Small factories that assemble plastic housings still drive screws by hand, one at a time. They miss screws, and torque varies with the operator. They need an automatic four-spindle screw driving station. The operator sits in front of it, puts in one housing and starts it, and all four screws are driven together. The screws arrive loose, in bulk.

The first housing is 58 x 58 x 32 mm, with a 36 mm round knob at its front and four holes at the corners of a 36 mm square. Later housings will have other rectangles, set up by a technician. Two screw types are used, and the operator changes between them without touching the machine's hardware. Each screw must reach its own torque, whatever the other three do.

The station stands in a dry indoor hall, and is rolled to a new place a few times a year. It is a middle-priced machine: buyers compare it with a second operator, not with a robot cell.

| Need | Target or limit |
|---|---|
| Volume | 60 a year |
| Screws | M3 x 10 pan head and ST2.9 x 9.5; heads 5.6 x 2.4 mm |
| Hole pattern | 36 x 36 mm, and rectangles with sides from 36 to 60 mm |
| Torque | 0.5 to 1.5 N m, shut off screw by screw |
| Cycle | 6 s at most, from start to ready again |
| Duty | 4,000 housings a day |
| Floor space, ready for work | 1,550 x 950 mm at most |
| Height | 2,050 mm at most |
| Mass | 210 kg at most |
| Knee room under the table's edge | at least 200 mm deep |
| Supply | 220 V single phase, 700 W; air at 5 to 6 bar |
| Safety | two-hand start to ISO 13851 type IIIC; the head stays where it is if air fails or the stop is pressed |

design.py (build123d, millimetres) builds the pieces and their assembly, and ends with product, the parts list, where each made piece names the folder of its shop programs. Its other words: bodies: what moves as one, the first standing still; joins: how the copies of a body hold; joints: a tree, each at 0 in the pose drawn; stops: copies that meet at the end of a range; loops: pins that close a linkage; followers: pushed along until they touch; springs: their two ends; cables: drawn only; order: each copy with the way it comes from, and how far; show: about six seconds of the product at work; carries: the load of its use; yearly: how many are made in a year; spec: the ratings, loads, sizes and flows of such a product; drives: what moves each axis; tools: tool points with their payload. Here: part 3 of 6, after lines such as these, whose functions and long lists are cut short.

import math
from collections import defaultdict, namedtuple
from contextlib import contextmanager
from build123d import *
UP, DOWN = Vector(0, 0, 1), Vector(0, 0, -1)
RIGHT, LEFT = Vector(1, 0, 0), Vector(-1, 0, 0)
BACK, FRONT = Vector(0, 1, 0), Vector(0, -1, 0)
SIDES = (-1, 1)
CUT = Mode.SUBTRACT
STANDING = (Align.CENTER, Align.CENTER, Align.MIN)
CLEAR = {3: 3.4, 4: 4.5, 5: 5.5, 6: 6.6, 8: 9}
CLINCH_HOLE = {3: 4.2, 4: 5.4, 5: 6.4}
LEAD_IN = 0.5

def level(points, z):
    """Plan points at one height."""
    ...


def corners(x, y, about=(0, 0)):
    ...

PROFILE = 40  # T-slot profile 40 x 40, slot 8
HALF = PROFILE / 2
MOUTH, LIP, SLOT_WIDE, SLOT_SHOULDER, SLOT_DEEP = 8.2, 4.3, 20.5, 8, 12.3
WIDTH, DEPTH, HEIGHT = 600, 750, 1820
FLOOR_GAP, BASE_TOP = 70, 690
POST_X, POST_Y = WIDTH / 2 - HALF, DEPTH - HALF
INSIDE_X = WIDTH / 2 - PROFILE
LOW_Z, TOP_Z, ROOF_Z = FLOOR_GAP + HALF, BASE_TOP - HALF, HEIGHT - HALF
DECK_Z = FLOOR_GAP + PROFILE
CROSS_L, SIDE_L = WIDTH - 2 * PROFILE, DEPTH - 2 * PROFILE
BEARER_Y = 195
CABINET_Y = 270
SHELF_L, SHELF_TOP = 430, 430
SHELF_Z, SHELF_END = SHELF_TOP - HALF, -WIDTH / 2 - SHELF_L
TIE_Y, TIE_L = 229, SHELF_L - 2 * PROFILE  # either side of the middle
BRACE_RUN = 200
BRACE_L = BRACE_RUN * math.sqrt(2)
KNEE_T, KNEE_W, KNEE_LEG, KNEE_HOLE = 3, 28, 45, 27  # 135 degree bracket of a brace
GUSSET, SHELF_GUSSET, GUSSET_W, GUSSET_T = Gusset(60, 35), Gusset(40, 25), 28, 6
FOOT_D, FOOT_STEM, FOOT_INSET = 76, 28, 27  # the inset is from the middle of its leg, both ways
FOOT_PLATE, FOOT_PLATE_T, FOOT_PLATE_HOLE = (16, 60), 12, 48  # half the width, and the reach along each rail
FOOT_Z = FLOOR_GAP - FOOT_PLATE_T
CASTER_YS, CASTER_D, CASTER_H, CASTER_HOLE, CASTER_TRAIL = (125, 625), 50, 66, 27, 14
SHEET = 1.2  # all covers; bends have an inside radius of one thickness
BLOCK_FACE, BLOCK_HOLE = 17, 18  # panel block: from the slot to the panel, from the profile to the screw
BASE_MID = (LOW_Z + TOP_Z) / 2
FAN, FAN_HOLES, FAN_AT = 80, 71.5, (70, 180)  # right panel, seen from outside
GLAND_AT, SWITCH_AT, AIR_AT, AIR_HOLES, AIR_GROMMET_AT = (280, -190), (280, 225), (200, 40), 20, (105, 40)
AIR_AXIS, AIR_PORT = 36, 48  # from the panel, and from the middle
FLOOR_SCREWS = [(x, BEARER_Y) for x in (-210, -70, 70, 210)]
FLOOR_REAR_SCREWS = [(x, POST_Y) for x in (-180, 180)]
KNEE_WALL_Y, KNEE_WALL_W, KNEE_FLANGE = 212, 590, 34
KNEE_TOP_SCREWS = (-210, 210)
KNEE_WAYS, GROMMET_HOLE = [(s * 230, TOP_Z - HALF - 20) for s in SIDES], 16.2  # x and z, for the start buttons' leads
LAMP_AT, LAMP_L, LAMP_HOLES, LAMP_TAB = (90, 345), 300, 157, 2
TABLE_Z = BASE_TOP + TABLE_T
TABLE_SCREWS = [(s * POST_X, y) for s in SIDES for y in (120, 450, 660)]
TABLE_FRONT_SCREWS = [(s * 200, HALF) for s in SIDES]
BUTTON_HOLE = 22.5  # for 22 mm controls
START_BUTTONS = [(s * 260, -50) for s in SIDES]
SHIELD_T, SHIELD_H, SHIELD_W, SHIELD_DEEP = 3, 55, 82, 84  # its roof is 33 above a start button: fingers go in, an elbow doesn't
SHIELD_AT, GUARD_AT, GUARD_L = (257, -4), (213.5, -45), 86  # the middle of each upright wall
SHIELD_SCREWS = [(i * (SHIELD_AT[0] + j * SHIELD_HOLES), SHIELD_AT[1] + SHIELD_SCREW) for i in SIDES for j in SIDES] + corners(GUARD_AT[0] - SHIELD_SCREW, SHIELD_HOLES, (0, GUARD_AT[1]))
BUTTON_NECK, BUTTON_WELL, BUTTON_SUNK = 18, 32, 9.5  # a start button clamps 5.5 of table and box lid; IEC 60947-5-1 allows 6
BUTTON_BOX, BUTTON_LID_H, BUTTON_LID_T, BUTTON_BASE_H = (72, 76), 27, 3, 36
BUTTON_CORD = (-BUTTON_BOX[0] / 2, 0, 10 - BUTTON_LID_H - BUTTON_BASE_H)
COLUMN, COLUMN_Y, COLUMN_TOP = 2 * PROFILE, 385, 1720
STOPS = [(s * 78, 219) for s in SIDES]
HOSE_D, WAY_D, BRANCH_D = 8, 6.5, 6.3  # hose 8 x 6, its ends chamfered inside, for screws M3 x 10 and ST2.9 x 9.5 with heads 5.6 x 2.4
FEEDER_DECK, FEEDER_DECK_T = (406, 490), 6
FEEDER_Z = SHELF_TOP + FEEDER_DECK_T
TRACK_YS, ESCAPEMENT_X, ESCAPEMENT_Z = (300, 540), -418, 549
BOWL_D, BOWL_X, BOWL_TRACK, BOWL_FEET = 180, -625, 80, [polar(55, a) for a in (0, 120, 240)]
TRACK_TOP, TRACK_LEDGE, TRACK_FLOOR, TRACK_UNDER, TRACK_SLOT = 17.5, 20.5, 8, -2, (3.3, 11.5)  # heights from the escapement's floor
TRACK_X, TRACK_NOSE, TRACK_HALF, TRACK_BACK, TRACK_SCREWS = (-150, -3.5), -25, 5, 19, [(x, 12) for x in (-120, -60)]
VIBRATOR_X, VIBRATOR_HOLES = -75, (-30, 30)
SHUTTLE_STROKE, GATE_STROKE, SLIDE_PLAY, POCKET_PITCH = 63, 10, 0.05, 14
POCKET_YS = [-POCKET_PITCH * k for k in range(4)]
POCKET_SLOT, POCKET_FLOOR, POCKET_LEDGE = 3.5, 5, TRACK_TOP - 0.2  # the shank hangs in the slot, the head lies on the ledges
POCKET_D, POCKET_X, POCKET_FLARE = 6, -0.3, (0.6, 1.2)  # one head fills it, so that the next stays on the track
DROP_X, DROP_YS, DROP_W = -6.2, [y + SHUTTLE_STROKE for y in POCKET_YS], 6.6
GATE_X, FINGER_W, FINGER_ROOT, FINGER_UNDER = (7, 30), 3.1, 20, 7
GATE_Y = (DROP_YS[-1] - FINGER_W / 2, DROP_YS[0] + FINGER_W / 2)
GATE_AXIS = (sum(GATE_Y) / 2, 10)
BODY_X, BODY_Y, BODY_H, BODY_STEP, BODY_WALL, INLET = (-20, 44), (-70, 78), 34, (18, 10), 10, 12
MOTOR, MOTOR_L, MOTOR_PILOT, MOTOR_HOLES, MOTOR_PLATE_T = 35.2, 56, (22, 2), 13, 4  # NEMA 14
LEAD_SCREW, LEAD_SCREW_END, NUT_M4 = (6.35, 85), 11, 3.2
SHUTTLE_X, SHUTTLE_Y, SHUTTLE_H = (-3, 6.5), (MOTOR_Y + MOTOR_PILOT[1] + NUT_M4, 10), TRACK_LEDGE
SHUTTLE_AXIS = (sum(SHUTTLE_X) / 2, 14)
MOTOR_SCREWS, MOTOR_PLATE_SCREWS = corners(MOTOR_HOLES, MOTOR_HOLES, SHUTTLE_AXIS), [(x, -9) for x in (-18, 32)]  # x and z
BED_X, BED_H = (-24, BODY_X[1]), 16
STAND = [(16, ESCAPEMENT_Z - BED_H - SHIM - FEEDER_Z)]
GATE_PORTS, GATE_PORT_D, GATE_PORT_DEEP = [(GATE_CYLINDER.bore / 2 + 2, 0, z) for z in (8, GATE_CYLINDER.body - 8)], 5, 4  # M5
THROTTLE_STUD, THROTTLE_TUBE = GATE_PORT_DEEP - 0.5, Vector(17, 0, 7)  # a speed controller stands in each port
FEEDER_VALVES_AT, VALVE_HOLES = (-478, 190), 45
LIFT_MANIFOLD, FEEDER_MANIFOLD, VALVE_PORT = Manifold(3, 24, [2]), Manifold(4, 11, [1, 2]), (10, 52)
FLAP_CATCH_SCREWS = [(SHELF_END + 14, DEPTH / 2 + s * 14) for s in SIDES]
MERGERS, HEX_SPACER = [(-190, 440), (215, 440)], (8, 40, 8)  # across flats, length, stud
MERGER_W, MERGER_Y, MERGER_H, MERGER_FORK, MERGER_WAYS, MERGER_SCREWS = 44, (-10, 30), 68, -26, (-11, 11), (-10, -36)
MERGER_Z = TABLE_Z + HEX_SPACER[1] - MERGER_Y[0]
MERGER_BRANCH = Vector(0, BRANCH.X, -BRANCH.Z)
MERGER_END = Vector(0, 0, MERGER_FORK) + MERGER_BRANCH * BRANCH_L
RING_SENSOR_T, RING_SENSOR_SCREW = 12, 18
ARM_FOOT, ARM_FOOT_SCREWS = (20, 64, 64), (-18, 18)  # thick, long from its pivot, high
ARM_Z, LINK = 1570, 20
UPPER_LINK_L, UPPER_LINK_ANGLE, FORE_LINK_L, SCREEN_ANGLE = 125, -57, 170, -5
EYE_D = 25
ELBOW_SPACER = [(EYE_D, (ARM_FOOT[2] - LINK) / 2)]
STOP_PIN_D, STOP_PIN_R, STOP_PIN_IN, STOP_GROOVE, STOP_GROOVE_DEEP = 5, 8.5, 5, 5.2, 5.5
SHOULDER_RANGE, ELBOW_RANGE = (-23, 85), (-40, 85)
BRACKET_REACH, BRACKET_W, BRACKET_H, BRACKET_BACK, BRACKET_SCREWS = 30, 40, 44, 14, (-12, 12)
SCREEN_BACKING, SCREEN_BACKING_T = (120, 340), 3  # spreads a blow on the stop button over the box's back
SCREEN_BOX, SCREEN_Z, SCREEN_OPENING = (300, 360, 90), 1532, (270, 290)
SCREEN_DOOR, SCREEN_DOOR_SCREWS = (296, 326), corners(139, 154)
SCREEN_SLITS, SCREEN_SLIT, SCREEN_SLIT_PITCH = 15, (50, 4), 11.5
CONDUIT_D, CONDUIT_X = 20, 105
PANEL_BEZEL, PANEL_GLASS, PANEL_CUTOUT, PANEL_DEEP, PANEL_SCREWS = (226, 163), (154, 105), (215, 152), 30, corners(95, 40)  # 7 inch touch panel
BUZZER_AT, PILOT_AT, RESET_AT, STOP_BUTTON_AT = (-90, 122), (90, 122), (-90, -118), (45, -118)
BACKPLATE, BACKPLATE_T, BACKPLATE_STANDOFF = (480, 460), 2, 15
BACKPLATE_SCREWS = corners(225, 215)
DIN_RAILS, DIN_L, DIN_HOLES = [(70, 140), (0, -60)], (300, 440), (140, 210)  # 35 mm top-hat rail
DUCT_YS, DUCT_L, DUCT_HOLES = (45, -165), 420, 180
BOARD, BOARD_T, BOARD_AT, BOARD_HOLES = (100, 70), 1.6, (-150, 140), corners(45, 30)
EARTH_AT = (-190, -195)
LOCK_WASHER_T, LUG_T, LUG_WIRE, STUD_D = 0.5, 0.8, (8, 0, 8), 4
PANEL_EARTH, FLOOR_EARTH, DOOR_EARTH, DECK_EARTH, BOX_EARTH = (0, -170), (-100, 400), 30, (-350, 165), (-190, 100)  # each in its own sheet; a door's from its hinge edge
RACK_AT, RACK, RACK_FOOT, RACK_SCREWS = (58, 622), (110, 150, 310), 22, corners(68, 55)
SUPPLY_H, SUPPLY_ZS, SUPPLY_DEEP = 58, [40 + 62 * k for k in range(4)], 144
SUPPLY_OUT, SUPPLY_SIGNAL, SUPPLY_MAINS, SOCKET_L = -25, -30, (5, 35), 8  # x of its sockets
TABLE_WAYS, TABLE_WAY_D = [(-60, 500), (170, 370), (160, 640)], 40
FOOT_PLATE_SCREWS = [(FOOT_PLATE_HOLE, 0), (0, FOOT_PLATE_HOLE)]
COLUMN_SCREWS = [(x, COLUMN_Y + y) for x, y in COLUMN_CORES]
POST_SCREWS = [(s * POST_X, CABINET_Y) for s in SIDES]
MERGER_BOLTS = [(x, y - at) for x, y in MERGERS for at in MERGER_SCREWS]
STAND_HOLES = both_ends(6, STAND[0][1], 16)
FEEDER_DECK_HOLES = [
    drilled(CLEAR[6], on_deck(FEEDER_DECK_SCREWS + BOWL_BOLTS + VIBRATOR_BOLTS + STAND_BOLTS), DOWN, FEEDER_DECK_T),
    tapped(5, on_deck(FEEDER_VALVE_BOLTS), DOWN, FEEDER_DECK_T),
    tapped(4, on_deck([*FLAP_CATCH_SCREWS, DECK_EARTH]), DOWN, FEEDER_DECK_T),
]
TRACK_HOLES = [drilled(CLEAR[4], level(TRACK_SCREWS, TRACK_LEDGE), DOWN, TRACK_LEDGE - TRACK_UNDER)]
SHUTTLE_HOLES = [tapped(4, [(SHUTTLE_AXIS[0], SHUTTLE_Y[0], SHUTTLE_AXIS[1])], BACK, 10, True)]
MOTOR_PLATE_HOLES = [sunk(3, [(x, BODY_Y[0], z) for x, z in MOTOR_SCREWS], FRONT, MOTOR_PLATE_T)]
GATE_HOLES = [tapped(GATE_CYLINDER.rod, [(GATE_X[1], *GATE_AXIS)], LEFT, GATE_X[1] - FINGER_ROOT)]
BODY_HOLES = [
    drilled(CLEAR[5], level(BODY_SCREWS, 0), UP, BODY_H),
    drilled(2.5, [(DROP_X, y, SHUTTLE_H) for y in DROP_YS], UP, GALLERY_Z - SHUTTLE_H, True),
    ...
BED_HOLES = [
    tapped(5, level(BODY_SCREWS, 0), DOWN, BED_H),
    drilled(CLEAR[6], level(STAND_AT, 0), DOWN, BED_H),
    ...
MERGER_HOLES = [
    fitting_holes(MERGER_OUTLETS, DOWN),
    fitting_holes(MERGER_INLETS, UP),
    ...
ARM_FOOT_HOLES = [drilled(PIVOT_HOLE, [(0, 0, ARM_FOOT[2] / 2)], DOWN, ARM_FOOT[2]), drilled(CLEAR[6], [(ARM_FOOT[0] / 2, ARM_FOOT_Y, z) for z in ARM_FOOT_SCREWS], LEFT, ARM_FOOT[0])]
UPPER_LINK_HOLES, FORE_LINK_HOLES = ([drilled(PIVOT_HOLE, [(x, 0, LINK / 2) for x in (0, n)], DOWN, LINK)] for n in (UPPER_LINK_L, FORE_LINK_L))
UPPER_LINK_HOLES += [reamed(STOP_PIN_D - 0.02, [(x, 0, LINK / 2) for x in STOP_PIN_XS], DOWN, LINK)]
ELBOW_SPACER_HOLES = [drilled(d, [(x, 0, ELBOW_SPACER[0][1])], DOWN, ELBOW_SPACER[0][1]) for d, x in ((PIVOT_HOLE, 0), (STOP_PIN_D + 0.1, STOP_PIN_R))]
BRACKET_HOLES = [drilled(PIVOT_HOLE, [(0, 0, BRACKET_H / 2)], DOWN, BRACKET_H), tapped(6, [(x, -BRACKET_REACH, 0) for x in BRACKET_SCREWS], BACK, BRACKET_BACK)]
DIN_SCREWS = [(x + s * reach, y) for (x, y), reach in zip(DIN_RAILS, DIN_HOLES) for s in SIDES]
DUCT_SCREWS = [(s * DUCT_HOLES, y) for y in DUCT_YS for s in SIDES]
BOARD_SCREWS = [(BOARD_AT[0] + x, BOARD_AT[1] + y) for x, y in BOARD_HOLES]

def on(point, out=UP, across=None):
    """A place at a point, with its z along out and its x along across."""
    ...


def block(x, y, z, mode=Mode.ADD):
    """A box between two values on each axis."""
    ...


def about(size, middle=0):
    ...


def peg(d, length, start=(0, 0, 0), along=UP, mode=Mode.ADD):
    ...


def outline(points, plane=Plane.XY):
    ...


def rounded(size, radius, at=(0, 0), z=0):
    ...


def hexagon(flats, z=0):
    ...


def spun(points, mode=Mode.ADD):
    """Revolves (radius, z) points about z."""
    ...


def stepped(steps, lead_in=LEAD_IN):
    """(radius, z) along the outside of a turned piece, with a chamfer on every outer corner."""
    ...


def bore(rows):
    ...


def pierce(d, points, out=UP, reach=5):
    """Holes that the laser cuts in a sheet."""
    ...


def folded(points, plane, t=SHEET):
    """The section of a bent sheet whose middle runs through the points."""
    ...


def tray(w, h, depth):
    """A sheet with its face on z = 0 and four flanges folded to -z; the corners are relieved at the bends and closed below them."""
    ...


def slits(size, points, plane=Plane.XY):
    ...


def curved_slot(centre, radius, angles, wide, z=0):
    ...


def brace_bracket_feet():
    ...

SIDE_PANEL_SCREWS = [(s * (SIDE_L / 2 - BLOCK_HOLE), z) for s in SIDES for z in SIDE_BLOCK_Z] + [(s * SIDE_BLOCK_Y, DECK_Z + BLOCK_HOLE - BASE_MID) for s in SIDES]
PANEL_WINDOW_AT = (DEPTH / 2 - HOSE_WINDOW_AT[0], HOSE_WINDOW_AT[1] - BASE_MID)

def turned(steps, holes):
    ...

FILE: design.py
def make_flap_catch():
    """x = 0 on the magnet's face."""
    with BuildPart() as part:
        block((5, 20), about(40), (0, 4))
        block((0, 20), about(18), (0, 16))
        pierce(CLEAR[4], [(x - SHELF_END, y - DEPTH / 2, 0) for x, y in FLAP_CATCH_SCREWS])
    return part.part


# ================================================================ feeders
def make_feeder_deck():
    with BuildPart() as part:
        extrude(rounded(FEEDER_DECK, 5), FEEDER_DECK_T)
        bore(FEEDER_DECK_HOLES)
    return part.part


BOWL_FLOOR, BOWL_RIM = 86, ESCAPEMENT_Z + TRACK_TOP - FEEDER_Z


def make_bowl_drive():
    """Rubber feet, counterweight, magnet, three leaf springs and the top plate; the leaves throw the screws up and clockwise."""
    with BuildPart() as part:
        with Locations(*BOWL_FEET):
            Cylinder(14, 14, align=STANDING)
        peg(150, 26, (0, 0, 14))
        block(about(50), about(40), (40, BOWL_FLOOR - 16))
        peg(130, 12, (0, 0, BOWL_FLOOR - 12))
        with PolarLocations(52, 3, 60):
            with Locations(Pos(0, 0, 57) * Rot(-18, 0, 0)):
                Box(20, 3, 44)
        pierce(6, level(BOWL_FEET, 0), reach=12)
    return part.part


def make_bowl():
    """The track climbs the wall clockwise and leaves toward +x."""
    r = BOWL_D / 2
    with BuildPart() as part:
        spun([(0, 0), (r - 22, 0), (r, 22), (r, 55), (r - 2, 55), (r - 2, 23), (r - 23, 2), (40, 3), (0, 10)])
        for k in range(6):
            inner, z = BOWL_TRACK - 4 - 3.5 * k, BOWL_RIM - BOWL_FLOOR - 7 * k
            revolve(outline([(inner, z), (min(r - 1, r - 23 + z), z), (min(r - 1, r - 25 + z), z - 2), (inner, z - 2)], Plane.XZ.rotated((0, 0, 90 + 90 * k))), Axis.Z, 90)
        outlet = ESCAPEMENT_X + TRACK_X[0] - BOWL_X - 1
        block((0, outlet), about(2 * TRACK_HALF, BOWL_TRACK), (BOWL_RIM - BOWL_FLOOR - 14, BOWL_RIM - BOWL_FLOOR))
        block((5, outlet), about(2 * TRACK_HALF, BOWL_TRACK), (BOWL_RIM - BOWL_FLOOR, 60), CUT)
        block((20, outlet), about(TRACK_SLOT[0], BOWL_TRACK), (BOWL_RIM - BOWL_FLOOR - TRACK_SLOT[1], 60), CUT)
    return part.part


def make_vibrator():
    top = ESCAPEMENT_Z + TRACK_UNDER - FEEDER_Z
    with BuildPart() as part:
        block(about(90), about(44), (0, 40))
        block(about(36), about(36), (40, top - 24))
        block((-55, 45), about(36), (top - 16, top))
        with Locations(*[Pos(x, 0, (top + 24) / 2) * Rot(0, -10, 0) for x in (-33, 33)]):
            Box(3, 30, top - 46)
        pierce(6, [(x, 0, 0) for x in VIBRATOR_HOLES], reach=12)
        pierce(4, [(x - VIBRATOR_X, 0, top) for x, _ in TRACK_SCREWS], reach=10)
    return part.part


def make_track():
    """Screws hang by their heads in its slot; its nose reaches into the escapement."""
    start, end = TRACK_X
    with BuildPart() as part:
        block((start, TRACK_NOSE), (-TRACK_HALF, TRACK_BACK), (TRACK_UNDER, TRACK_TOP))
        block((start, TRACK_NOSE), (TRACK_HALF, TRACK_BACK), (TRACK_TOP, TRACK_LEDGE))
        block((TRACK_NOSE, end), about(2 * TRACK_HALF), (TRACK_FLOOR, TRACK_TOP))
        block(TRACK_X, about(TRACK_SLOT[0]), (TRACK_TOP - TRACK_SLOT[1], TRACK_TOP), CUT)
        bore(TRACK_HOLES)
    return part.part


def make_track_cover():
    with BuildPart() as part:
        extrude(rounded((TRACK_NOSE - TRACK_X[0], TRACK_BACK + 2), 2, ((TRACK_X[0] + TRACK_NOSE) / 2, TRACK_BACK / 2 - 1)), SHEET)
        pierce(CLEAR[4], level(TRACK_SCREWS, 0))
    return part.part


def head_pocket(y):
    """Open toward the track, with a flared mouth that turns the next head back."""
    half, (wider, deep), face = POCKET_D / 2, POCKET_FLARE, SHUTTLE_X[0]
    side = [(POCKET_X, half), (face + deep, half), (face, half + wider), (face - 8, half + wider)]
    with BuildSketch(Plane.XY.offset(SHUTTLE_H)) as sketch:
        add(outline([(u, y + v) for u, v in side] + [(u, y - v) for u, v in side[::-1]]))
        with Locations((POCKET_X, y)):
            Circle(half)
    return sketch.sketch


def shank_slot(y):
    """Right through, for the gate's finger."""
    with BuildSketch(Plane.YZ.offset(SHUTTLE_X[0])) as sketch:
        with Locations((y, POCKET_FLOOR + SHUTTLE_H / 2)):
            SlotOverall(SHUTTLE_H, POCKET_SLOT, rotation=90)
    return sketch.sketch


def shuttle_outline():
    with BuildSketch() as sketch:
        with Locations((sum(SHUTTLE_X) / 2, sum(SHUTTLE_Y) / 2)):
            Rectangle(SHUTTLE_X[1] - SHUTTLE_X[0] - 2 * SLIDE_PLAY, SHUTTLE_Y[1] - SHUTTLE_Y[0])
        fillet(sketch.vertices().group_by(Axis.Y)[-1], 4)
    return sketch.sketch


def make_shuttle():
    """Stops with each pocket at the track until a screw hangs in it, then runs to the gate; the track's vibrator rests while it moves."""
    with BuildPart() as part:
        extrude(shuttle_outline(), SHUTTLE_H - 2 * SLIDE_PLAY)
        for y in POCKET_YS:
            extrude(head_pocket(y), SHUTTLE_H - POCKET_LEDGE, dir=DOWN, mode=CUT)
            extrude(shank_slot(y), SHUTTLE_X[1] - SHUTTLE_X[0], dir=RIGHT, mode=CUT)
        bore(SHUTTLE_HOLES)
    return part.part


def gate_outline():
    with BuildSketch() as sketch:
        with Locations(((FINGER_ROOT + GATE_X[1]) / 2, GATE_AXIS[0])):
            Rectangle(GATE_X[1] - FINGER_ROOT, GATE_Y[1] - GATE_Y[0])
        with Locations(*[(sum(GATE_X) / 2, y) for y in DROP_YS]):
            Rectangle(GATE_X[1] - GATE_X[0], FINGER_W)
        fillet(sketch.vertices().filter_by(lambda v: abs(v.X - FINGER_ROOT) < 0.01), 3.2)
        chamfer(sketch.vertices().group_by(Axis.X)[0], LEAD_IN)
    return sketch.sketch


def make_gate():
    """Its four fingers go through the shuttle's slots, push the screws off their ledges into the drops, and shut the slots against the blast."""
    with BuildPart() as part:
        extrude(gate_outline(), SHUTTLE_H - 2 * SLIDE_PLAY)
        block((GATE_X[0], FINGER_ROOT), GATE_Y, (0, FINGER_UNDER), CUT)
        bore(GATE_HOLES)
    return part.part


def shuttle_way():
    """Open toward the motor, so that the shuttle draws out with it."""
    ends = (BODY_Y[0] - 8, SHUTTLE_Y[1] + SHUTTLE_STROKE)
    return rounded((SHUTTLE_X[1] - SHUTTLE_X[0], ends[1] - ends[0]), 3.5, (sum(SHUTTLE_X) / 2, sum(ends) / 2))


def gate_way():
    long = BODY_X[1] - BODY_WALL
    return rounded((long, GATE_Y[1] - GATE_Y[0] + 2 * SLIDE_PLAY), 3.5, (long / 2, GATE_AXIS[0]))


def drop_ways():
    return slits((DROP_W - DROP_X, DROP_W), [(DROP_X / 2, y) for y in DROP_YS])


def make_escapement_body():
    (left, right), (front, back), (x, y) = BODY_X, BODY_Y, BODY_STEP
    with BuildPart() as part:
        with BuildSketch() as sketch:
            add(outline([(left, front), (x, front), (x, y), (right, y), (right, back), (left, back)]))
            fillet(sketch.vertices().sort_by_distance(BODY_STEP)[0], 8)
        extrude(amount=BODY_H, dir=UP)
        for way in (shuttle_way(), gate_way(), drop_ways()):
            extrude(way, SHUTTLE_H, mode=CUT)
        block((left, SHUTTLE_X[0]), about(INLET), (0, SHUTTLE_H), CUT)
        bore(BODY_HOLES)
    return part.part


def make_escapement_bed():
    with BuildPart() as part:
        block(BED_X, BODY_Y, (-BED_H, 0))
        bore(BED_HOLES)
    return part.part


def make_motor_plate():
    with BuildPart() as part:
        with BuildSketch(Plane.XZ.offset(-BODY_Y[0])):
            with Locations((sum(BED_X) / 2, (BODY_H - BED_H) / 2)):
                RectangleRounded(BED_X[1] - BED_X[0], BODY_H + BED_H, 3)
            with Locations(SHUTTLE_AXIS):
                Circle(MOTOR_PILOT[0] / 2 + 0.1, mode=CUT)
            with Locations(*MOTOR_PLATE_SCREWS):
                Circle(CLEAR[4] / 2, mode=CUT)
        extrude(amount=MOTOR_PLATE_T)
        bore(MOTOR_PLATE_HOLES)
    return part.part


def make_shuttle_motor():
    """z = 0 on its face; the pilot points to -z."""
    with BuildPart() as part:
        extrude(rounded((MOTOR, MOTOR), 3), MOTOR_L)
        peg(*MOTOR_PILOT, along=DOWN)
        pierce(LEAD_SCREW[0] + 0.06, [(0, 0, 0)], reach=MOTOR_L)
        pierce(3, level(corners(MOTOR_HOLES, MOTOR_HOLES), 0))
    return part.part


def make_lead_screw():
    with BuildPart() as part:
        peg(*LEAD_SCREW, (0, 0, -MOTOR_PILOT[1]))
        peg(4, LEAD_SCREW_END, (0, 0, -MOTOR_PILOT[1]), DOWN)
    return part.part


def make_stand():
    return turned(STAND, STAND_HOLES)


PISTON = 8


def make_pen_barrel(pen):
    """z = 0 on the shoulder; the nose points to -z."""
    with BuildPart() as part:
        peg(pen.bore + 2, pen.body)
        peg(pen.nose, 8, along=DOWN)
        for mouth in GATE_PORTS:
            peg(8, mouth[0], mouth, LEFT)
            peg(GATE_PORT_D, GATE_PORT_DEEP, mouth, LEFT, CUT)
        peg(pen.bore, pen.stroke + PISTON, (0, 0, 18), mode=CUT)
        peg(pen.rod + 0.06, 30, (0, 0, -10), mode=CUT)
    return part.part


def make_pen_rod(pen):
    with BuildPart() as part:
        peg(pen.rod, pen.out + pen.stroke + 18, (0, 0, -pen.out))
        peg(pen.bore - 0.06, PISTON, (0, 0, 18 + pen.stroke))
    return part.part


def make_gate_throttle():
    """Meters the air out, so that the gate runs at 100 mm/s; the tube leaves its swivel toward +x."""
    with BuildPart() as part:
        peg(GATE_PORT_D, THROTTLE_STUD, along=DOWN)
        peg(9.6, 12)
        peg(8.4, THROTTLE_TUBE.X, THROTTLE_TUBE, LEFT)
        extrude(hexagon(8, 12), 4)
        peg(5, 25)
    return part.part


def make_probe(d, inside, flats, long, way=0):
    """A threaded sensor or fitting: z = 0 on the face that it is screwed against."""
    with BuildPart() as part:
        peg(d, inside, along=DOWN)
        extrude(hexagon(flats), 3)
        peg(flats - 1, long)
        if way:
            pierce(way, [(0, 0, 0)], reach=long)
    return part.part


def make_blow_fitting():
    """Its needle sets the screws' speed, about 5 m/s."""
    with BuildPart() as part:
        add(make_probe(5, 5, 10, 16, 2.5))
        peg(6, 10, (3, 0, 9), RIGHT)
    return part.part


def merger_profile():
    across = RIGHT.cross(MERGER_BRANCH)
    low = MERGER_END - across * ((MERGER_END.Z + MERGER_H) / across.Z)
    high = MERGER_END + across * ((MERGER_Y[1] - MERGER_END.Y) / across.Y)
    return outline([(MERGER_Y[0], 0), (MERGER_Y[0], -MERGER_H), (low.Y, low.Z), (high.Y, high.Z), (MERGER_Y[1], 0)], Plane.YZ)


def make_merger():
    """Joins the hoses of both feeders, for two noses."""
    with BuildPart() as part:
        extrude(merger_profile(), MERGER_W / 2, both=True)
        bore(MERGER_HOLES)
    return part.part


def make_ring_sensor():
    with BuildPart() as part:
        extrude(rounded((18, 36), 3, (0, 8)), RING_SENSOR_T)
        pierce(HOSE_D + 0.5, [(0, 0, 0)], reach=RING_SENSOR_T)
        pierce(CLEAR[5], [(0, RING_SENSOR_SCREW, 0)], reach=RING_SENSOR_T)
    return part.part


def make_hex_spacer():
    flats, long, stud = HEX_SPACER
    with BuildPart() as part:
        extrude(hexagon(flats), long)
        peg(5, stud, along=DOWN)
        peg(5, 12, (0, 0, long), DOWN, CUT)
    return part.part


def valve_xs(manifold):
    return [(k - (manifold.count - 1) / 2) * (manifold.wide + 1) for k in range(manifold.count)]


VALVE_INLET, VALVE_PLUG = Vector(VALVE_HOLES + 15, 12, 7), Vector(0, 35, 48)


def make_valve_manifold(manifold):
    """Push-in ports on top, the air inlet at +x, the regulators' knobs at -y, and one plug for all coils."""
    xs = valve_xs(manifold)
    with BuildPart() as part:
        block(about(2 * VALVE_HOLES + 14), about(44), (0, 14))
        for x in xs:
            block(about(manifold.wide, x), (-22, 22), (14, 40))
            block(about(manifold.wide - 2, x), (22, 48), (16, 44))
            for s in SIDES:
                peg(10, 12, (x, s * VALVE_PORT[0], VALVE_PORT[1]), DOWN)
        for k in manifold.regulated:
            block(about(manifold.wide, xs[k]), (-44, -22), (14, 16 + manifold.wide))
            peg(manifold.wide - 1, 12, (xs[k], -44, 15 + manifold.wide / 2), FRONT)
        block((xs[0], xs[-1]), about(12, VALVE_PLUG.Y), (44, VALVE_PLUG.Z))
        peg(12, 8, VALVE_INLET, LEFT)
        pierce(CLEAR[5], [(s * VALVE_HOLES, 0, 0) for s in SIDES], reach=14)
    return part.part


# ================================================================ screen and its arm
def stop_groove(angles, z):
    """The pin meets its ends at those angles."""
    play = math.degrees((STOP_GROOVE - STOP_PIN_D) / 2 / STOP_PIN_R)
    return curved_slot((0, 0), STOP_PIN_R, (min(angles) + play, max(angles) - play), STOP_GROOVE, z)


def shoulder_groove(side):
    return stop_groove([UPPER_LINK_ANGLE + turn for turn in SHOULDER_RANGE], side * ARM_FOOT[2] / 2)


def elbow_groove(side):
    return stop_groove([UPPER_LINK_ANGLE + 180 - turn for turn in ELBOW_RANGE], side * LINK / 2)


def with_eye(bar):
    with BuildSketch() as sketch:
        add(bar)
        Circle(EYE_D / 2)
        fillet(sketch.vertices().filter_by(lambda v: abs(math.hypot(v.X, v.Y) - EYE_D / 2) < 0.01 and min(abs(v.X), abs(v.Y)) > 1), 10)
    return sketch.sketch


def make_arm_foot():
    w, long, high = ARM_FOOT
    with BuildPart() as part:
        extrude(with_eye(rounded((w, long), 4, (0, long / 2))), high / 2, both=True)
        for s in SIDES:
            extrude(shoulder_groove(s), STOP_GROOVE_DEEP, dir=DOWN * s, mode=CUT)
        bore(ARM_FOOT_HOLES)
    return part.part


def link_outline(length):
    return slits((length + LINK, LINK), [(length / 2, 0)])


def make_upper_link():
    with BuildPart() as part:
        extrude(link_outline(UPPER_LINK_L), LINK / 2, both=True)
        bore(UPPER_LINK_HOLES)
    return part.part


def make_fore_link():
    with BuildPart() as part:
        extrude(with_eye(link_outline(FORE_LINK_L)), LINK / 2, both=True)
        for s in SIDES:
            extrude(elbow_groove(s), STOP_GROOVE_DEEP, dir=DOWN * s, mode=CUT)
        bore(FORE_LINK_HOLES)
    return part.part


def make_elbow_spacer():
    return turned(ELBOW_SPACER, ELBOW_SPACER_HOLES)


def make_screen_bracket():
    """Its ear lies on the fore link."""
    with BuildPart() as part:
        block(about(BRACKET_W), (-BRACKET_REACH, LINK / 2 + 2), about(BRACKET_H))
        block(about(BRACKET_W), (BRACKET_BACK - BRACKET_REACH, LINK), (-BRACKET_H, LINK / 2), CUT)
        bore(BRACKET_HOLES)
    return part.part


SCREEN_TRAY_D = SCREEN_BOX[2] - 2 * SHEET


def make_screen_box():
    """Seen from behind."""
    w, h, deep = SCREEN_BOX
    with BuildPart() as part:
        tray(w, h, SCREEN_TRAY_D)
        heights = [(k - SCREEN_SLITS // 2 + 1) * SCREEN_SLIT_PITCH for k in range(SCREEN_SLITS)]
        extrude(slits(SCREEN_SLIT, [(-deep / 2, y) for y in heights], Plane.ZY), w, both=True, mode=CUT)
        pierce(CONDUIT_D + 5.5, [(CONDUIT_X, h / 2, -deep / 2)], BACK)
        pierce(CLEAR[6], [(x, ARM_Z - SCREEN_Z, 0) for x in BRACKET_SCREWS])
    return part.part


def make_screen_backing():
    with BuildPart() as part:
        extrude(rounded(SCREEN_BACKING, 5), -SCREEN_BACKING_T)
        pierce(CLEAR[6], [(x, ARM_Z - SCREEN_Z, 0) for x in BRACKET_SCREWS])
    return part.part

def make_screen_frame():
    """Welded on the rim of the box."""
    with BuildPart() as part:
        extrude(rounded(SCREEN_BOX, 1), -SHEET)
        extrude(rounded(SCREEN_OPENING, 5), -SHEET, mode=CUT)
        pierce(CLINCH_HOLE[4], level(SCREEN_DOOR_SCREWS, 0))
    return part.part


def make_screen_door():
    with BuildPart() as part:
        extrude(rounded(SCREEN_DOOR, 2), -SHEET)
        extrude(rounded(PANEL_CUTOUT, 1), -SHEET, mode=CUT)
        pierce(BUTTON_HOLE, level([BUZZER_AT, PILOT_AT, RESET_AT, STOP_BUTTON_AT], 0))
        pierce(CLEAR[4], level(SCREEN_DOOR_SCREWS, 0))
    return part.part


def make_touch_panel():
    with BuildPart() as part:
        extrude(rounded(PANEL_BEZEL, 5), 6)
        chamfer(part.edges().group_by(Axis.Z)[-1], 2)
        extrude(rounded([size + 2.4 for size in PANEL_GLASS], 1, z=6), -2, mode=CUT)
        extrude(rounded([size - 1 for size in PANEL_CUTOUT], 2), -PANEL_DEEP)
        pierce(4, level(PANEL_SCREWS, -PANEL_DEEP), reach=10)
    return part.part


def make_touch_glass():
    with BuildPart() as part:
        extrude(rounded(PANEL_GLASS, 1, z=4), 1)
    return part.part


def make_panel_clamp():
    """Screwed to the touch panel's back, it bears on the inside of the door."""
    x, z = PANEL_CUTOUT[0] / 2 + 6, -PANEL_DEEP - SHEET / 2
    with BuildPart() as part:
        extrude(folded([(PANEL_SCREWS[-1][0] - 8, z), (x, z), (x, -SHEET)], Plane.XZ), PANEL_SCREWS[-1][1] + 10, both=True)
        pierce(CLEAR[4], level(PANEL_SCREWS[2:], z))
    return part.part


def make_control(head, behind=BUTTON_NECK):
    """A 22 mm button, lamp or buzzer: head is its (radius, height) outline above the panel."""
    with BuildPart() as part:
        spun([(0, -behind), (11, -behind), (11, 0), *head])
        block(about(18), about(10), (-behind - 18, -behind))
    return part.part


def make_start_button():
    return make_control([(15, 0), (15, 15.5), (20, 17.5), (20, 22.5), (17, 25.5), (10, 27.5), (0, 28)])


def make_reset_button():
    return make_control([(15, 0), (15, 9), (12, 11), (12, 13), (0, 13.5)])


def make_pilot_lamp():
    return make_control([(15, 0), (15, 8), (13, 14), (8, 17), (0, 18)])


def make_buzzer():
    return make_control([(15, 0), (15, 13), (13, 15), (3, 15), (3, 13), (0, 13)])


def make_stop_button():
    return make_control([(30, 0), (30, 1.5), (18, 1.5), (17, 22), (0, 22)])


def make_stop_knob():
    with BuildPart() as part:
        spun([(0, 22), (12, 22), (20, 26), (20, 32), (16, 36), (0, 38)])
    return part.part


def make_main_switch():
    with BuildPart() as part:
        add(make_control([(24, 0), (24, 6), (0, 6)]))
        block(about(10), about(44), (6, 26))
    return part.part


def make_ring_nut(d):
    with BuildPart() as part:
        extrude(hexagon(d + 5), 5)
        peg(d, 5, mode=CUT)
    return part.part


def make_conduit_gland():
    with BuildPart() as part:
        peg(CONDUIT_D + 5, 9, along=DOWN)
        extrude(hexagon(CONDUIT_D + 10), 5)
        peg(CONDUIT_D + 7, 12)
        pierce(CONDUIT_D + 0.5, [(0, 0, 0)], reach=12)
    return part.part


def make_button_box_lid():
    """z = 0 against the underside of the table."""
    with BuildPart() as part:
        extrude(rounded(BUTTON_BOX, 4), -BUTTON_LID_H)
        extrude(rounded([size - 5 for size in BUTTON_BOX], 2, z=-BUTTON_LID_T), -BUTTON_LID_H, mode=CUT)
        pierce(BUTTON_HOLE, [(0, 0, 0)])
    return part.part


def make_button_box_base():
    with BuildPart() as part:
        extrude(rounded(BUTTON_BOX, 4, z=-BUTTON_LID_H), -BUTTON_BASE_H)
        fillet(part.edges().group_by(Axis.Z)[0], 2)
        extrude(rounded([size - 5 for size in BUTTON_BOX], 2, z=-BUTTON_LID_H), 2.5 - BUTTON_BASE_H, mode=CUT)
        pierce(6, [BUTTON_CORD], RIGHT)
    return part.part


def make_lamp():
    with BuildPart() as part:
        block(about(LAMP_L), about(24), (-10, 0))
        block(about(2 * LAMP_HOLES + 12), about(16), (-LAMP_TAB, 0))
        peg(16, LAMP_L, (-LAMP_L / 2, 0, -9), RIGHT)
        pierce(CLEAR[3], [(s * LAMP_HOLES, 0, 0) for s in SIDES])
    return part.part


# ================================================================ controls
def make_backplate():
    with BuildPart() as part:
        extrude(rounded(BACKPLATE, 5), BACKPLATE_T)
        pierce(CLEAR[5], level(BACKPLATE_SCREWS, 0))
        pierce(CLINCH_HOLE[3], level(BOARD_SCREWS, 0))
        pierce(CLINCH_HOLE[4], level(DIN_SCREWS + DUCT_SCREWS, 0))
        pierce(STUD_D, [(*EARTH_AT, 0)])
    return part.part


def make_din_rail(k):
    with BuildPart() as part:
        half = [(12.5, 1), (12.5, 7.5), (17.5, 7.5), (17.5, 6.5), (13.5, 6.5), (13.5, 0)]
        extrude(outline(half + [(-y, z) for y, z in half[::-1]], Plane.YZ), DIN_L[k] / 2, both=True)
        pierce(CLEAR[4], [(s * DIN_HOLES[k], 0, 0) for s in SIDES])
    return part.part


# Modules on the rails: width, height, depth
MODULES = {"PLC": (150, 90, 72), "Safety relay": (22.5, 99, 75), "Two-hand relay": (45, 99, 75), "Breaker": (36, 82, 72), "Mains filter": (45, 90, 62),
           "Contactor": (45, 78, 82), "Power supply": (40, 125, 113), "Feeder controller": (50, 110, 95), "Terminal row": (80, 50, 48)}
TERMINAL_Z, TERMINAL_PITCH, TERMINAL_SUNK = 0.6, 7.5, 3  # the terminals lie on a shoulder at that part of the depth


def make_module(name):
    w, h, deep = MODULES[name]
    count = int(w // TERMINAL_PITCH)
    with BuildPart() as part:
        block(about(w), about(h), (4, TERMINAL_Z * deep))
        block(about(w), about(0.6 * h), (TERMINAL_Z * deep, deep))
        block(about(w), about(34), (4, 7.5), CUT)
        block(about(w), about(35), (6.5, 7.5), CUT)
        with Locations((0, 0, TERMINAL_Z * deep)):
            with GridLocations(TERMINAL_PITCH, 0.8 * h, count, 2):
                Box(6, 6, 2 * TERMINAL_SUNK, mode=CUT)
    return part.part


def make_duct():
    with BuildPart() as part:
        block(about(DUCT_L), about(30), (0, 40))
        block(about(DUCT_L), about(27), (1.5, 40), CUT)
        with Locations((0, 0, 28)):
            with GridLocations(30, 0, DUCT_L // 30 - 1, 1):
                Box(14, 30, 40, mode=CUT)
        pierce(CLEAR[4], [(s * DUCT_HOLES, 0, 0) for s in SIDES])
    return part.part


def make_interface_board():
    with BuildPart() as part:
        block(about(BOARD[0]), about(BOARD[1]), (0, BOARD_T))
        pierce(3.2, level(BOARD_HOLES, 0))
    return part.part


def make_rack_side():
    """Two of them hold the screwdriver controllers between them."""
    w, deep, high = RACK
    x = (w + SHEET) / 2
    with BuildPart() as part:
        extrude(folded([(x + RACK_FOOT, SHEET / 2), (x, SHEET / 2), (x, high), (0.5, high)], Plane.XZ), deep / 2, both=True)
        pierce(CLEAR[5], level(RACK_SCREWS, 0))
        pierce(CLEAR[4], [(0, 0, z) for z in SUPPLY_ZS], RIGHT, w)
    return part.part


def make_driver_supply():
    w, deep = RACK[0], SUPPLY_DEEP
    with BuildPart() as part:
        block(about(w), about(deep), about(SUPPLY_H))
        peg(16, SOCKET_L, (SUPPLY_OUT, -deep / 2, 0), FRONT)
        for x in (SUPPLY_SIGNAL, *SUPPLY_MAINS):
            peg(14, SOCKET_L, (x, deep / 2, 0), BACK)
        block((15, 35), (-deep / 2 - 3, 0), about(13))
        pierce(4, [(s * w / 2, 0, 0) for s in SIDES], RIGHT, 10)
    return part.part


def make_fan():
    """z = 0 against the panel."""
    with BuildPart() as part:
        extrude(rounded((FAN, FAN), 4), 25)
        peg(FAN - 4, 25, mode=CUT)
        peg(34, 22)
        with PolarLocations(27, 4):
            Box(26, 3, 3, align=STANDING)
        with Locations((0, 0, 13)):
            with PolarLocations(25, 7):
                Box(22, 18, 1.5, rotation=(35, 0, 0))
        pierce(4, level(corners(FAN_HOLES / 2, FAN_HOLES / 2), 0), reach=25)
    return part.part


def make_air_unit():
    """Filter-regulator with gauge and pressure switch; z = 0 on the panel."""
    with BuildPart() as part:
        block(about(56), about(40), (0, AIR_AXIS + 20))
        peg(38, 85, (0, -20, AIR_AXIS), FRONT)
        peg(32, 50, (0, 20, AIR_AXIS), BACK)
        peg(42, 18, (0, 0, AIR_AXIS + 20))
        peg(14, 2 * AIR_PORT, (-AIR_PORT, 0, AIR_AXIS), RIGHT)
        pierce(5, [(s * AIR_HOLES, 0, 0) for s in SIDES], reach=12)
    return part.part


# ================================================================ standard fasteners
def shank(d, length):
    return [(0, -length), (0.42 * d, -length), (d / 2, 0.1 * d - length)]


def make_cap_screw(d, length):
    r = {3: 5.5, 4: 7, 5: 8.5, 6: 10, 8: 13}[d] / 2
    with BuildPart() as part:
        spun([*shank(d, length), (d / 2, 0), (r, 0), (r, 0.9 * d), (r - 0.08 * d, d), (0, d)])
        extrude(hexagon({3: 2.5, 4: 3, 5: 4, 6: 5, 8: 6}[d], d), -0.55 * d, mode=CUT)
    return part.part


SMALL_KEY = {3: 2, 4: 2.5, 5: 3, 6: 4, 8: 5}


def make_button_screw(d, length):
    r, high = {3: 5.7, 4: 7.6, 5: 9.5, 6: 10.5, 8: 14}[d] / 2, 0.55 * d
    with BuildPart() as part:
        spun([*shank(d, length), (d / 2, 0), (r, 0), (r, 0.15 * high), (0.8 * r, 0.62 * high), (0.48 * r, high), (0, high)])
        extrude(hexagon(SMALL_KEY[d], high), -0.6 * high, mode=CUT)
    return part.part


def make_sunk_screw(d, length):
    with BuildPart() as part:
        spun([*shank(d, length), (d / 2, -0.62 * d), (1.12 * d, 0), (0, 0)])
        extrude(hexagon(SMALL_KEY[d]), -0.4 * d, mode=CUT)
    return part.part


def make_set_screw(d, length):
    with BuildPart() as part:
        spun([*shank(d, length), (d / 2, 0), (0, 0)])
        extrude(hexagon(d / 2), -0.39 * d, mode=CUT)
    return part.part


def make_nut(d, flats, high):
    with BuildPart() as part:
        extrude(hexagon(flats), high)
        peg(d, high, mode=CUT)
    return part.part


WASHER_T = 1.6


def make_washer(bore_d, outside, thick=WASHER_T):
    with BuildPart() as part:
        peg(outside, thick)
        peg(bore_d, thick, mode=CUT)
    return part.part


def make_ring_lug():
    """Its barrel is bent up at a right angle."""
    reach, _, high = LUG_WIRE
    with BuildPart() as part:
        peg(8, LUG_T)
        block((0, reach), about(3), (0, LUG_T))
        peg(4, high, (reach, 0, 0))
        peg(4.3, LUG_T, mode=CUT)
    return part.part


def make_clinch_nut(d):
    outside, high = {3: (6.3, 1.5), 4: (7.9, 2), 5: (8.7, 2)}[d]
    with BuildPart() as part:
        spun([(d / 2, -0.9), (CLINCH_HOLE[d] / 2, -0.9), (CLINCH_HOLE[d] / 2, 0), (outside / 2, 0), (outside / 2, high), (d / 2, high)])
    return part.part


def make_standoff(d, outside, length):
    with BuildPart() as part:
        peg(outside, length)
        peg(d, length, mode=CUT)
    return part.part


def make_plain_round(d, high):
    with BuildPart() as part:
        peg(d, high)
    return part.part


def make_pin(d, length):
    with BuildPart() as part:
        spun(stepped([(d, length)], d / 10))
    return part.part


def make_gland():
    with BuildPart() as part:
        spun([(4.5, -8), (8, -8), (8, 5.5), (10.6, 5.5), (10.6, 19), (7.6, 25), (4.5, 25)])
        extrude(hexagon(19), 3.5)
        pierce(9, [(0, 0, 0)], reach=25)
    return part.part


# ================================================================ where each copy stands, in the order of assembly
PLACES, BODIES, JOINS, ORDER = defaultdict(list), {"frame": []}, [], []
JOINTS, STOP_PAIRS, LOOPS, FOLLOWERS, SPRINGS, DRIVES = [], [], [], [], [], []
STEPS, MOVING = [ORDER], ["frame"]


def stand(piece, place, body=None):
    """Adds a copy to a body, and gives its name."""
    PLACES[piece].append(place)
    name = f"{piece}-{len(PLACES[piece])}"
    BODIES.setdefault(body or MOVING[-1], []).append(name)
    return name


def step(names, way, travel=80, **how):
    STEPS[-1].append({"put": names, "from": Vector(way), "travel": travel, **how})
    return names


def fit(piece, place, way=UP, travel=80, body=None):
    return step([stand(piece, place, body)], way, travel)[0]


def fit_unit(pieces, place, way=UP, travel=80):
    return step([stand(piece, place) for piece in pieces], way, travel)


def fasten(piece, points, out, travel=60, body=None):
    """Screws, nuts or washers that bear at the points and face out."""
    return step([stand(piece, on(p, out), body) for p in points], out, travel)


def join(names, other, how):
    JOINS.extend([name, other, how] for name in ([names] if isinstance(names, str) else names))


def spot(place, point):
    return (place * Pos(Vector(point))).position


def axes(place):
    plane = Plane(place)
    return plane.x_dir, plane.y_dir, plane.z_dir


@contextmanager
def group(name, way, travel):
    """Built aside, then put in as one."""
    steps = []
    STEPS[-1].append({"group": name, "steps": steps})
    STEPS.append(steps)
    yield
    STEPS.pop()
    step([f"@{name}"], way, travel)


@contextmanager
def moving(body):
    MOVING.append(body)
    yield
    MOVING.pop()


def joint(name, kind, base, moves, at, axis, span=None, ends=(), **more):
    JOINTS.append({"name": name, "type": kind, "on": base, "moves": moves, "at": Vector(at), "axis": Vector(axis), **({"range": span} if span else {}), **more})
    STOP_PAIRS.extend({"joint": name, "at": value, "between": pair} for value, pair in zip(span or (), ends))


def twist_in(piece, point, out, across):
    """A hammer head drops into the slot and turns a quarter."""
    return step([stand(piece, on(point, out, across))], out, 15, turn={"at": Vector(point), "axis": out, "angle": 90})[0]


def slot_nuts(d, points, out, slot):
    for point in points:
        twist_in(f"Hammer nut M{d}", point, out, out.cross(slot))


def rail(piece, start, along, length, across, ends=SIDES):
    """A profile with a button screw in each end; the head slides into the next profile's slot."""
    name = fit(piece, on(start, along, across))
    for s in ends:
        fasten("Button screw M8x25", [Vector(start) + along * (length * (s > 0) + s * LIP)], along * s)
    return name


def cross_rail(y, z):
    return rail("Cross rail", (-INSIDE_X, y, z), RIGHT, CROSS_L, BACK)


def side_rails(z):
    """Two side rails slid on to the bearer's screws."""
    bearer = cross_rail(BEARER_Y, z)
    return bearer, {s: (fit("Side rail", on((s * POST_X, PROFILE, z), BACK, RIGHT), BACK, SIDE_L),
                        *[fasten("Button screw M8x25", [(s * POST_X, y, z)], way) for y, way in ((PROFILE - LIP, FRONT), (DEPTH - PROFILE + LIP, BACK))])[0] for s in SIDES}


def gusset(piece, corner, first, second, in_slot=True, size=GUSSET):
    """first runs along the member that it stands on, second up the member behind it."""
    corner = Vector(corner)
    if in_slot:
        slot_nuts(6, [corner + first * size.hole], second, first)
    slot_nuts(6, [corner + second * size.hole], first, second)
    fit(piece, on(corner, second, first), (first + second).normalized(), 30)
    for a, b in ((first, second), (second, first)):
        fasten("Cap screw M6x16", [corner + a * size.hole + b * GUSSET_T], b, 25)


def clinch(d, points, out, sheet, thick=SHEET):
    """Nuts pressed into the back of a sheet whose face is at the points."""
    join(fasten(f"Clinch nut M{d}", [p - out * thick for p in points], -out, 12), sheet, "press")


def earth_stud(place, turns=(0,), sheet=None, thick=SHEET):
    """A serrated washer on bare metal and a lug for each wire, under a screw or on a stud in a sheet; gives the wires' ends."""
    out = axes(place)[2]
    lugs = [place * Pos(0, 0, LOCK_WASHER_T + k * LUG_T) * Rot(0, 0, turn) for k, turn in enumerate(turns)]
    if sheet:
        join(fit("Earth stud", place * Pos(0, 0, -thick), -out, 15), sheet, "press")
    fit("Serrated washer", place, out, 20)
    for lug in lugs:
        fit("Earth lug", lug, out, 20)
    fit("Nut M4" if sheet else "Earth screw", lugs[-1] * Pos(0, 0, LUG_T), out, 20)
    return [spot(lug, LUG_WIRE) for lug in lugs]


def earth_inside(place, at, sheet, turns=(0,)):
    return earth_stud(place * Pos(*at, -SHEET) * Rot(180, 0, 0), turns, sheet)


# ---------------------------------------------------------------- base
_, LOW_RAILS = side_rails(LOW_Z)
LEGS = {s: fit("Leg", Pos(s * POST_X, HALF, FLOOR_GAP)) for s in SIDES}
REAR_POSTS = {s: fit("Rear post", Pos(s * POST_X, POST_Y, FLOOR_GAP)) for s in SIDES}
LOW_CROSS = {}
for y in (HALF, POST_Y):
    with group(f"bottom rail at {y:.0f}", UP, HEIGHT):
        LOW_CROSS[y] = cross_rail(y, LOW_Z)
for k, leg in enumerate([(-POST_X, HALF), (POST_X, HALF), (POST_X, POST_Y), (-POST_X, POST_Y)]):
    place = Pos(*leg, FOOT_Z) * Rot(0, 0, 90 * k)
    for point, along in zip(level(FOOT_PLATE_SCREWS, FOOT_PLATE_T), axes(place)):
        slot_nuts(6, [spot(place, point)], DOWN, along)
    fit("Foot plate", place, DOWN)
    fasten("Button screw M8x25", [place.position], DOWN, 40)
    fasten("Cap screw M6x20", [spot(place, p) for p in FOOT_PLATE_SCREWS], DOWN, 40)
    fit("Foot", place * Pos(FOOT_INSET, FOOT_INSET, -FOOT_Z), DOWN)
for s in SIDES:
    for y in CASTER_YS:
        screws = [Vector(s * POST_X, y + k * CASTER_HOLE, FLOOR_GAP) for k in SIDES]
        slot_nuts(6, screws, DOWN, BACK)
        fit_unit(["Caster fork", "Caster wheel"], on((s * POST_X, y, FLOOR_GAP), UP, LEFT * s), DOWN)
        fasten("Button screw M6x12", [p + DOWN * 3 for p in screws], DOWN)
    gusset("Gusset", (s * POST_X, PROFILE, DECK_Z), BACK, UP)
gusset("Black gusset", (-INSIDE_X, HALF, DECK_Z), RIGHT, UP)


# ---------------------------------------------------------------- the left panel goes on before the shelf
def panel_blocks(place, screws, carriers):
    """A block in the nearest profile behind each screw."""
    across, _, out = axes(place)
    for (x, y), profile in zip(screws, carriers):
        root = UP if y == DECK_Z + BLOCK_HOLE - BASE_MID else across * -math.copysign(1, x)
        join(twist_in("Panel block", spot(place, (x, y, -SHEET - BLOCK_FACE)) - root * BLOCK_HOLE, root, out), profile, "clamp")


def panel_screws(place, screws):
    fasten("Button screw M5x10", [spot(place, p) for p in screws], axes(place)[2], 25)


PANEL_FACE = BLOCK_FACE + SHEET
SIDE_PLACES = {s: on((s * (POST_X + PANEL_FACE), DEPTH / 2, BASE_MID), RIGHT * s, BACK * s) for s in SIDES}
for s, place in SIDE_PLACES.items():
    first, second = (LEGS[s], REAR_POSTS[s])[::s]
    panel_blocks(place, SIDE_PANEL_SCREWS, [first, first, second, second, LOW_RAILS[s], LOW_RAILS[s]])
with group("left panel", LEFT, 20):
    sheet = fit("Left panel", SIDE_PLACES[-1])
    join(fit("Entry plate", SIDE_PLACES[-1] * Pos(*PANEL_WINDOW_AT), LEFT), sheet, "snap")
    LEFT_LUG, = earth_inside(SIDE_PLACES[-1], PANEL_EARTH, sheet)
panel_screws(SIDE_PLACES[-1], SIDE_PANEL_SCREWS)

# ---------------------------------------------------------------- feeder shelf
SHELF_ARMS, SHELF_RAILS, BRACES = {}, {}, {}
SHELF_RAIL_XS, TIE_YS = (SHELF_END + HALF, -WIDTH / 2 - HALF), [DEPTH / 2 + s * TIE_Y for s in SIDES]
for y in (HALF, POST_Y):
    with group(f"shelf arm at {y:.0f}", UP, HEIGHT):
        SHELF_ARMS[y] = rail("Shelf arm", (-WIDTH / 2, y, SHELF_Z), LEFT, SHELF_L, BACK, (-1,))
with group("shelf grid", LEFT, SHELF_L + 20):
    SHELF_RAILS[0] = rail("Shelf rail", (SHELF_RAIL_XS[0], PROFILE, SHELF_Z), BACK, SIDE_L, RIGHT, ())
    for y in TIE_YS:
        with group(f"shelf tie at {y:.0f}", BACK if y > DEPTH / 2 else FRONT, 200):
            rail("Shelf tie", (SHELF_END + PROFILE, y, SHELF_Z), RIGHT, TIE_L, BACK)
    SHELF_RAILS[1] = fit("Shelf rail", on((SHELF_RAIL_XS[1], PROFILE, SHELF_Z), BACK, RIGHT), BACK, SIDE_L)
    for y, way in ((PROFILE - LIP, FRONT), (DEPTH - PROFILE + LIP, BACK)):
        fasten("Button screw M8x25", [(x, y, SHELF_Z) for x in SHELF_RAIL_XS], way)
BRACE_ALONG, BRACE_OUT = (UP + LEFT).normalized(), (DOWN + LEFT).normalized()
BRACE_MID = Vector(-(WIDTH + BRACE_RUN) / 2, 0, SHELF_Z - HALF - BRACE_RUN / 2)
for y in (HALF, POST_Y):
    with group(f"shelf leg at {y:.0f}", LEFT, 60):  # its screw's head slides into the arm's lower slot
        fit("Shelf leg", Pos(SHELF_RAIL_XS[0], y, FOOT_Z))
        fasten("Button screw M8x25", [(SHELF_RAIL_XS[0], y, SHELF_Z - HALF + LIP)], UP)
        fit("Foot", Pos(SHELF_RAIL_XS[0], y, 0), DOWN)
    join(fit("End cap", on((SHELF_END, y, SHELF_Z), LEFT, BACK), LEFT), SHELF_ARMS[y], "press")
    gusset("Shelf gusset", (-WIDTH / 2, y, SHELF_Z - HALF), LEFT, DOWN, size=SHELF_GUSSET)
    BRACES[y] = fit("Brace", on(BRACE_MID + BACK * y, BRACE_ALONG, BRACE_OUT), BRACE_OUT)
    for s, face in ((-1, LEFT), (1, DOWN)):
        opening = (face + BRACE_OUT).normalized()
        place = on(BRACE_MID + BACK * y + BRACE_OUT * HALF + BRACE_ALONG * (s * (BRACE_L / 2 + HALF)), opening, BACK.cross(opening))
        feet = [(spot(place, p), spot(place, out) - place.position) for p, out in brace_bracket_feet()]
        for point, out in feet:
            twist_in("Hammer nut M6", point, out, BACK)
        fit("Brace bracket", place, opening, 30)
        for point, out in feet:
            fasten("Button screw M6x12", [point + out * KNEE_T], out, 20)


# ---------------------------------------------------------------- floor, knee wall and controls
slot_nuts(5, level(FLOOR_SCREWS + FLOOR_REAR_SCREWS, DECK_Z), UP, RIGHT)
with group("floor", UP, HEIGHT):
    FLOOR_LUG, = earth_stud(Pos(*FLOOR_EARTH, DECK_Z + SHEET), sheet=fit("Floor", Pos(0, 0, DECK_Z)))
fasten("Button screw M5x10", level(FLOOR_REAR_SCREWS, DECK_Z + SHEET), UP)
BOARD_FACE = on((0, KNEE_WALL_Y + BACKPLATE_STANDOFF, BASE_MID), BACK, LEFT)
ON_BACKPLATE = BOARD_FACE * Pos(0, 0, BACKPLATE_T)
MODULE_ROWS = [[("PLC", 10), ("Safety relay", 115), ("Two-hand relay", 155)],
               [("Breaker", -175), ("Mains filter", -130), ("Contactor", -80), ("Power supply", -30), ("Terminal row", 40), ("Feeder controller", 115), ("Feeder controller", 172)]]
MODULE_AT = {}
with group("knee wall", UP, HEIGHT):
    wall = fit("Knee wall", Pos(0, KNEE_WALL_Y, BASE_MID))
    join(fasten("Standoff M5x15", [(x, KNEE_WALL_Y, BASE_MID + z) for x, z in BACKPLATE_SCREWS], BACK), wall, "press")
    join(fasten("Panel grommet", [(x, KNEE_WALL_Y, z) for x, z in KNEE_WAYS], FRONT, 15), wall, "snap")
    with group("backplate", BACK, 80):
        plate = fit("Backplate", BOARD_FACE)
        join(fasten("Standoff M3x10", [spot(BOARD_FACE, p) for p in BOARD_SCREWS], BACK), plate, "press")
        clinch(4, [spot(ON_BACKPLATE, p) for p in DIN_SCREWS + DUCT_SCREWS], BACK, plate, BACKPLATE_T)
        fit("Interface board", BOARD_FACE * Pos(*BOARD_AT, 10), BACK)
        fasten("Button screw M3x6", [spot(BOARD_FACE, p) for p in level(BOARD_SCREWS, 10 + BOARD_T)], BACK)
        rails = [fit(name, ON_BACKPLATE * Pos(*at), BACK) for name, at in zip(("Short DIN rail", "Long DIN rail"), DIN_RAILS)]
        fasten("Button screw M4x6", [spot(ON_BACKPLATE, p) for p in level(DIN_SCREWS, 1)], BACK)
        step([stand("Wiring duct", ON_BACKPLATE * Pos(0, y)) for y in DUCT_YS], BACK)
        fasten("Button screw M4x6", [spot(ON_BACKPLATE, p) for p in level(DUCT_SCREWS, 1.5)], BACK)
        EARTH_IN, EARTH_OUT, EARTH_SIDE = earth_stud(ON_BACKPLATE * Pos(*EARTH_AT), (-90, 0, 180), plate, BACKPLATE_T)
        for row, din_rail, (_, y) in zip(MODULE_ROWS, rails, DIN_RAILS):
            for name, x in row:
                module = fit(name, ON_BACKPLATE * Pos(x, y), BACK)
                join(module, din_rail, "snap")
                MODULE_AT[module] = (name, x, y)
    fasten("Button screw M5x10", [spot(ON_BACKPLATE, p) for p in BACKPLATE_SCREWS], BACK)
fasten("Button screw M5x10", level(FLOOR_SCREWS, DECK_Z + 2 * SHEET), UP)

# ---------------------------------------------------------------- top of the base, and the table
with group("table frame", UP, HEIGHT):
    _, TOP_RAILS = side_rails(TOP_Z)
    slot_nuts(5, [(x, BEARER_Y, TOP_Z - HALF) for x in KNEE_TOP_SCREWS], DOWN, RIGHT)
fasten("Button screw M5x10", [(x, BEARER_Y, TOP_Z - HALF - SHEET) for x in KNEE_TOP_SCREWS], DOWN)
TOP_CROSS = {}
for y in (HALF, POST_Y):
    with group(f"top rail at {y:.0f}", UP, HEIGHT):
        TOP_CROSS[y] = cross_rail(y, TOP_Z)
slot_nuts(6, level(TABLE_SCREWS, BASE_TOP), UP, BACK)
slot_nuts(6, level(TABLE_FRONT_SCREWS, BASE_TOP), UP, RIGHT)
with group("table", UP, HEIGHT):
    TABLE = fit("Table", Pos(0, 0, BASE_TOP))
    fit("Column", Pos(0, COLUMN_Y, TABLE_Z))
    CABINET_POSTS = {s: fit("Cabinet post", Pos(s * POST_X, CABINET_Y, TABLE_Z) * Rot(0, 0, 45 + 45 * s)) for s in SIDES}
    step([stand("Stop post", Pos(*at, TABLE_Z)) for at in STOPS], UP)
    fasten("Countersunk screw M8x30", level(COLUMN_SCREWS + POST_SCREWS + STOPS, BASE_TOP), DOWN)
    join(fasten("Table grommet", level(TABLE_WAYS, TABLE_Z), UP), TABLE, "snap")
fasten("Countersunk screw M6x20", level(TABLE_SCREWS + TABLE_FRONT_SCREWS, TABLE_Z), UP)
for at in START_BUTTONS:
    place = on((*at, BASE_TOP), UP, RIGHT * at[0])
    fit("Start button", Pos(*at, TABLE_Z - BUTTON_SUNK))
    fit("Button box lid", place, DOWN)
    fasten("Ring nut M22", [(*at, BASE_TOP - BUTTON_LID_T)], DOWN)
    base = fit("Button box base", place, DOWN)
    join(fasten("Cord grip", [spot(place, BUTTON_CORD)], -axes(place)[0], 15), base, "snap")
for s in SIDES:
    fit("Button shield", Pos(s * SHIELD_AT[0], SHIELD_AT[1], TABLE_Z))
    fit("Hand guard", Pos(s * GUARD_AT[0], GUARD_AT[1], TABLE_Z) * Rot(0, 0, 90 + 90 * s))
fasten("Button screw M5x10", level(SHIELD_SCREWS, TABLE_Z + SHIELD_T), UP)
MERGER_PLACES = [on((*at, MERGER_Z), FRONT, RIGHT) for at in MERGERS]
fasten("Hex spacer", level(MERGER_BOLTS, TABLE_Z), UP)
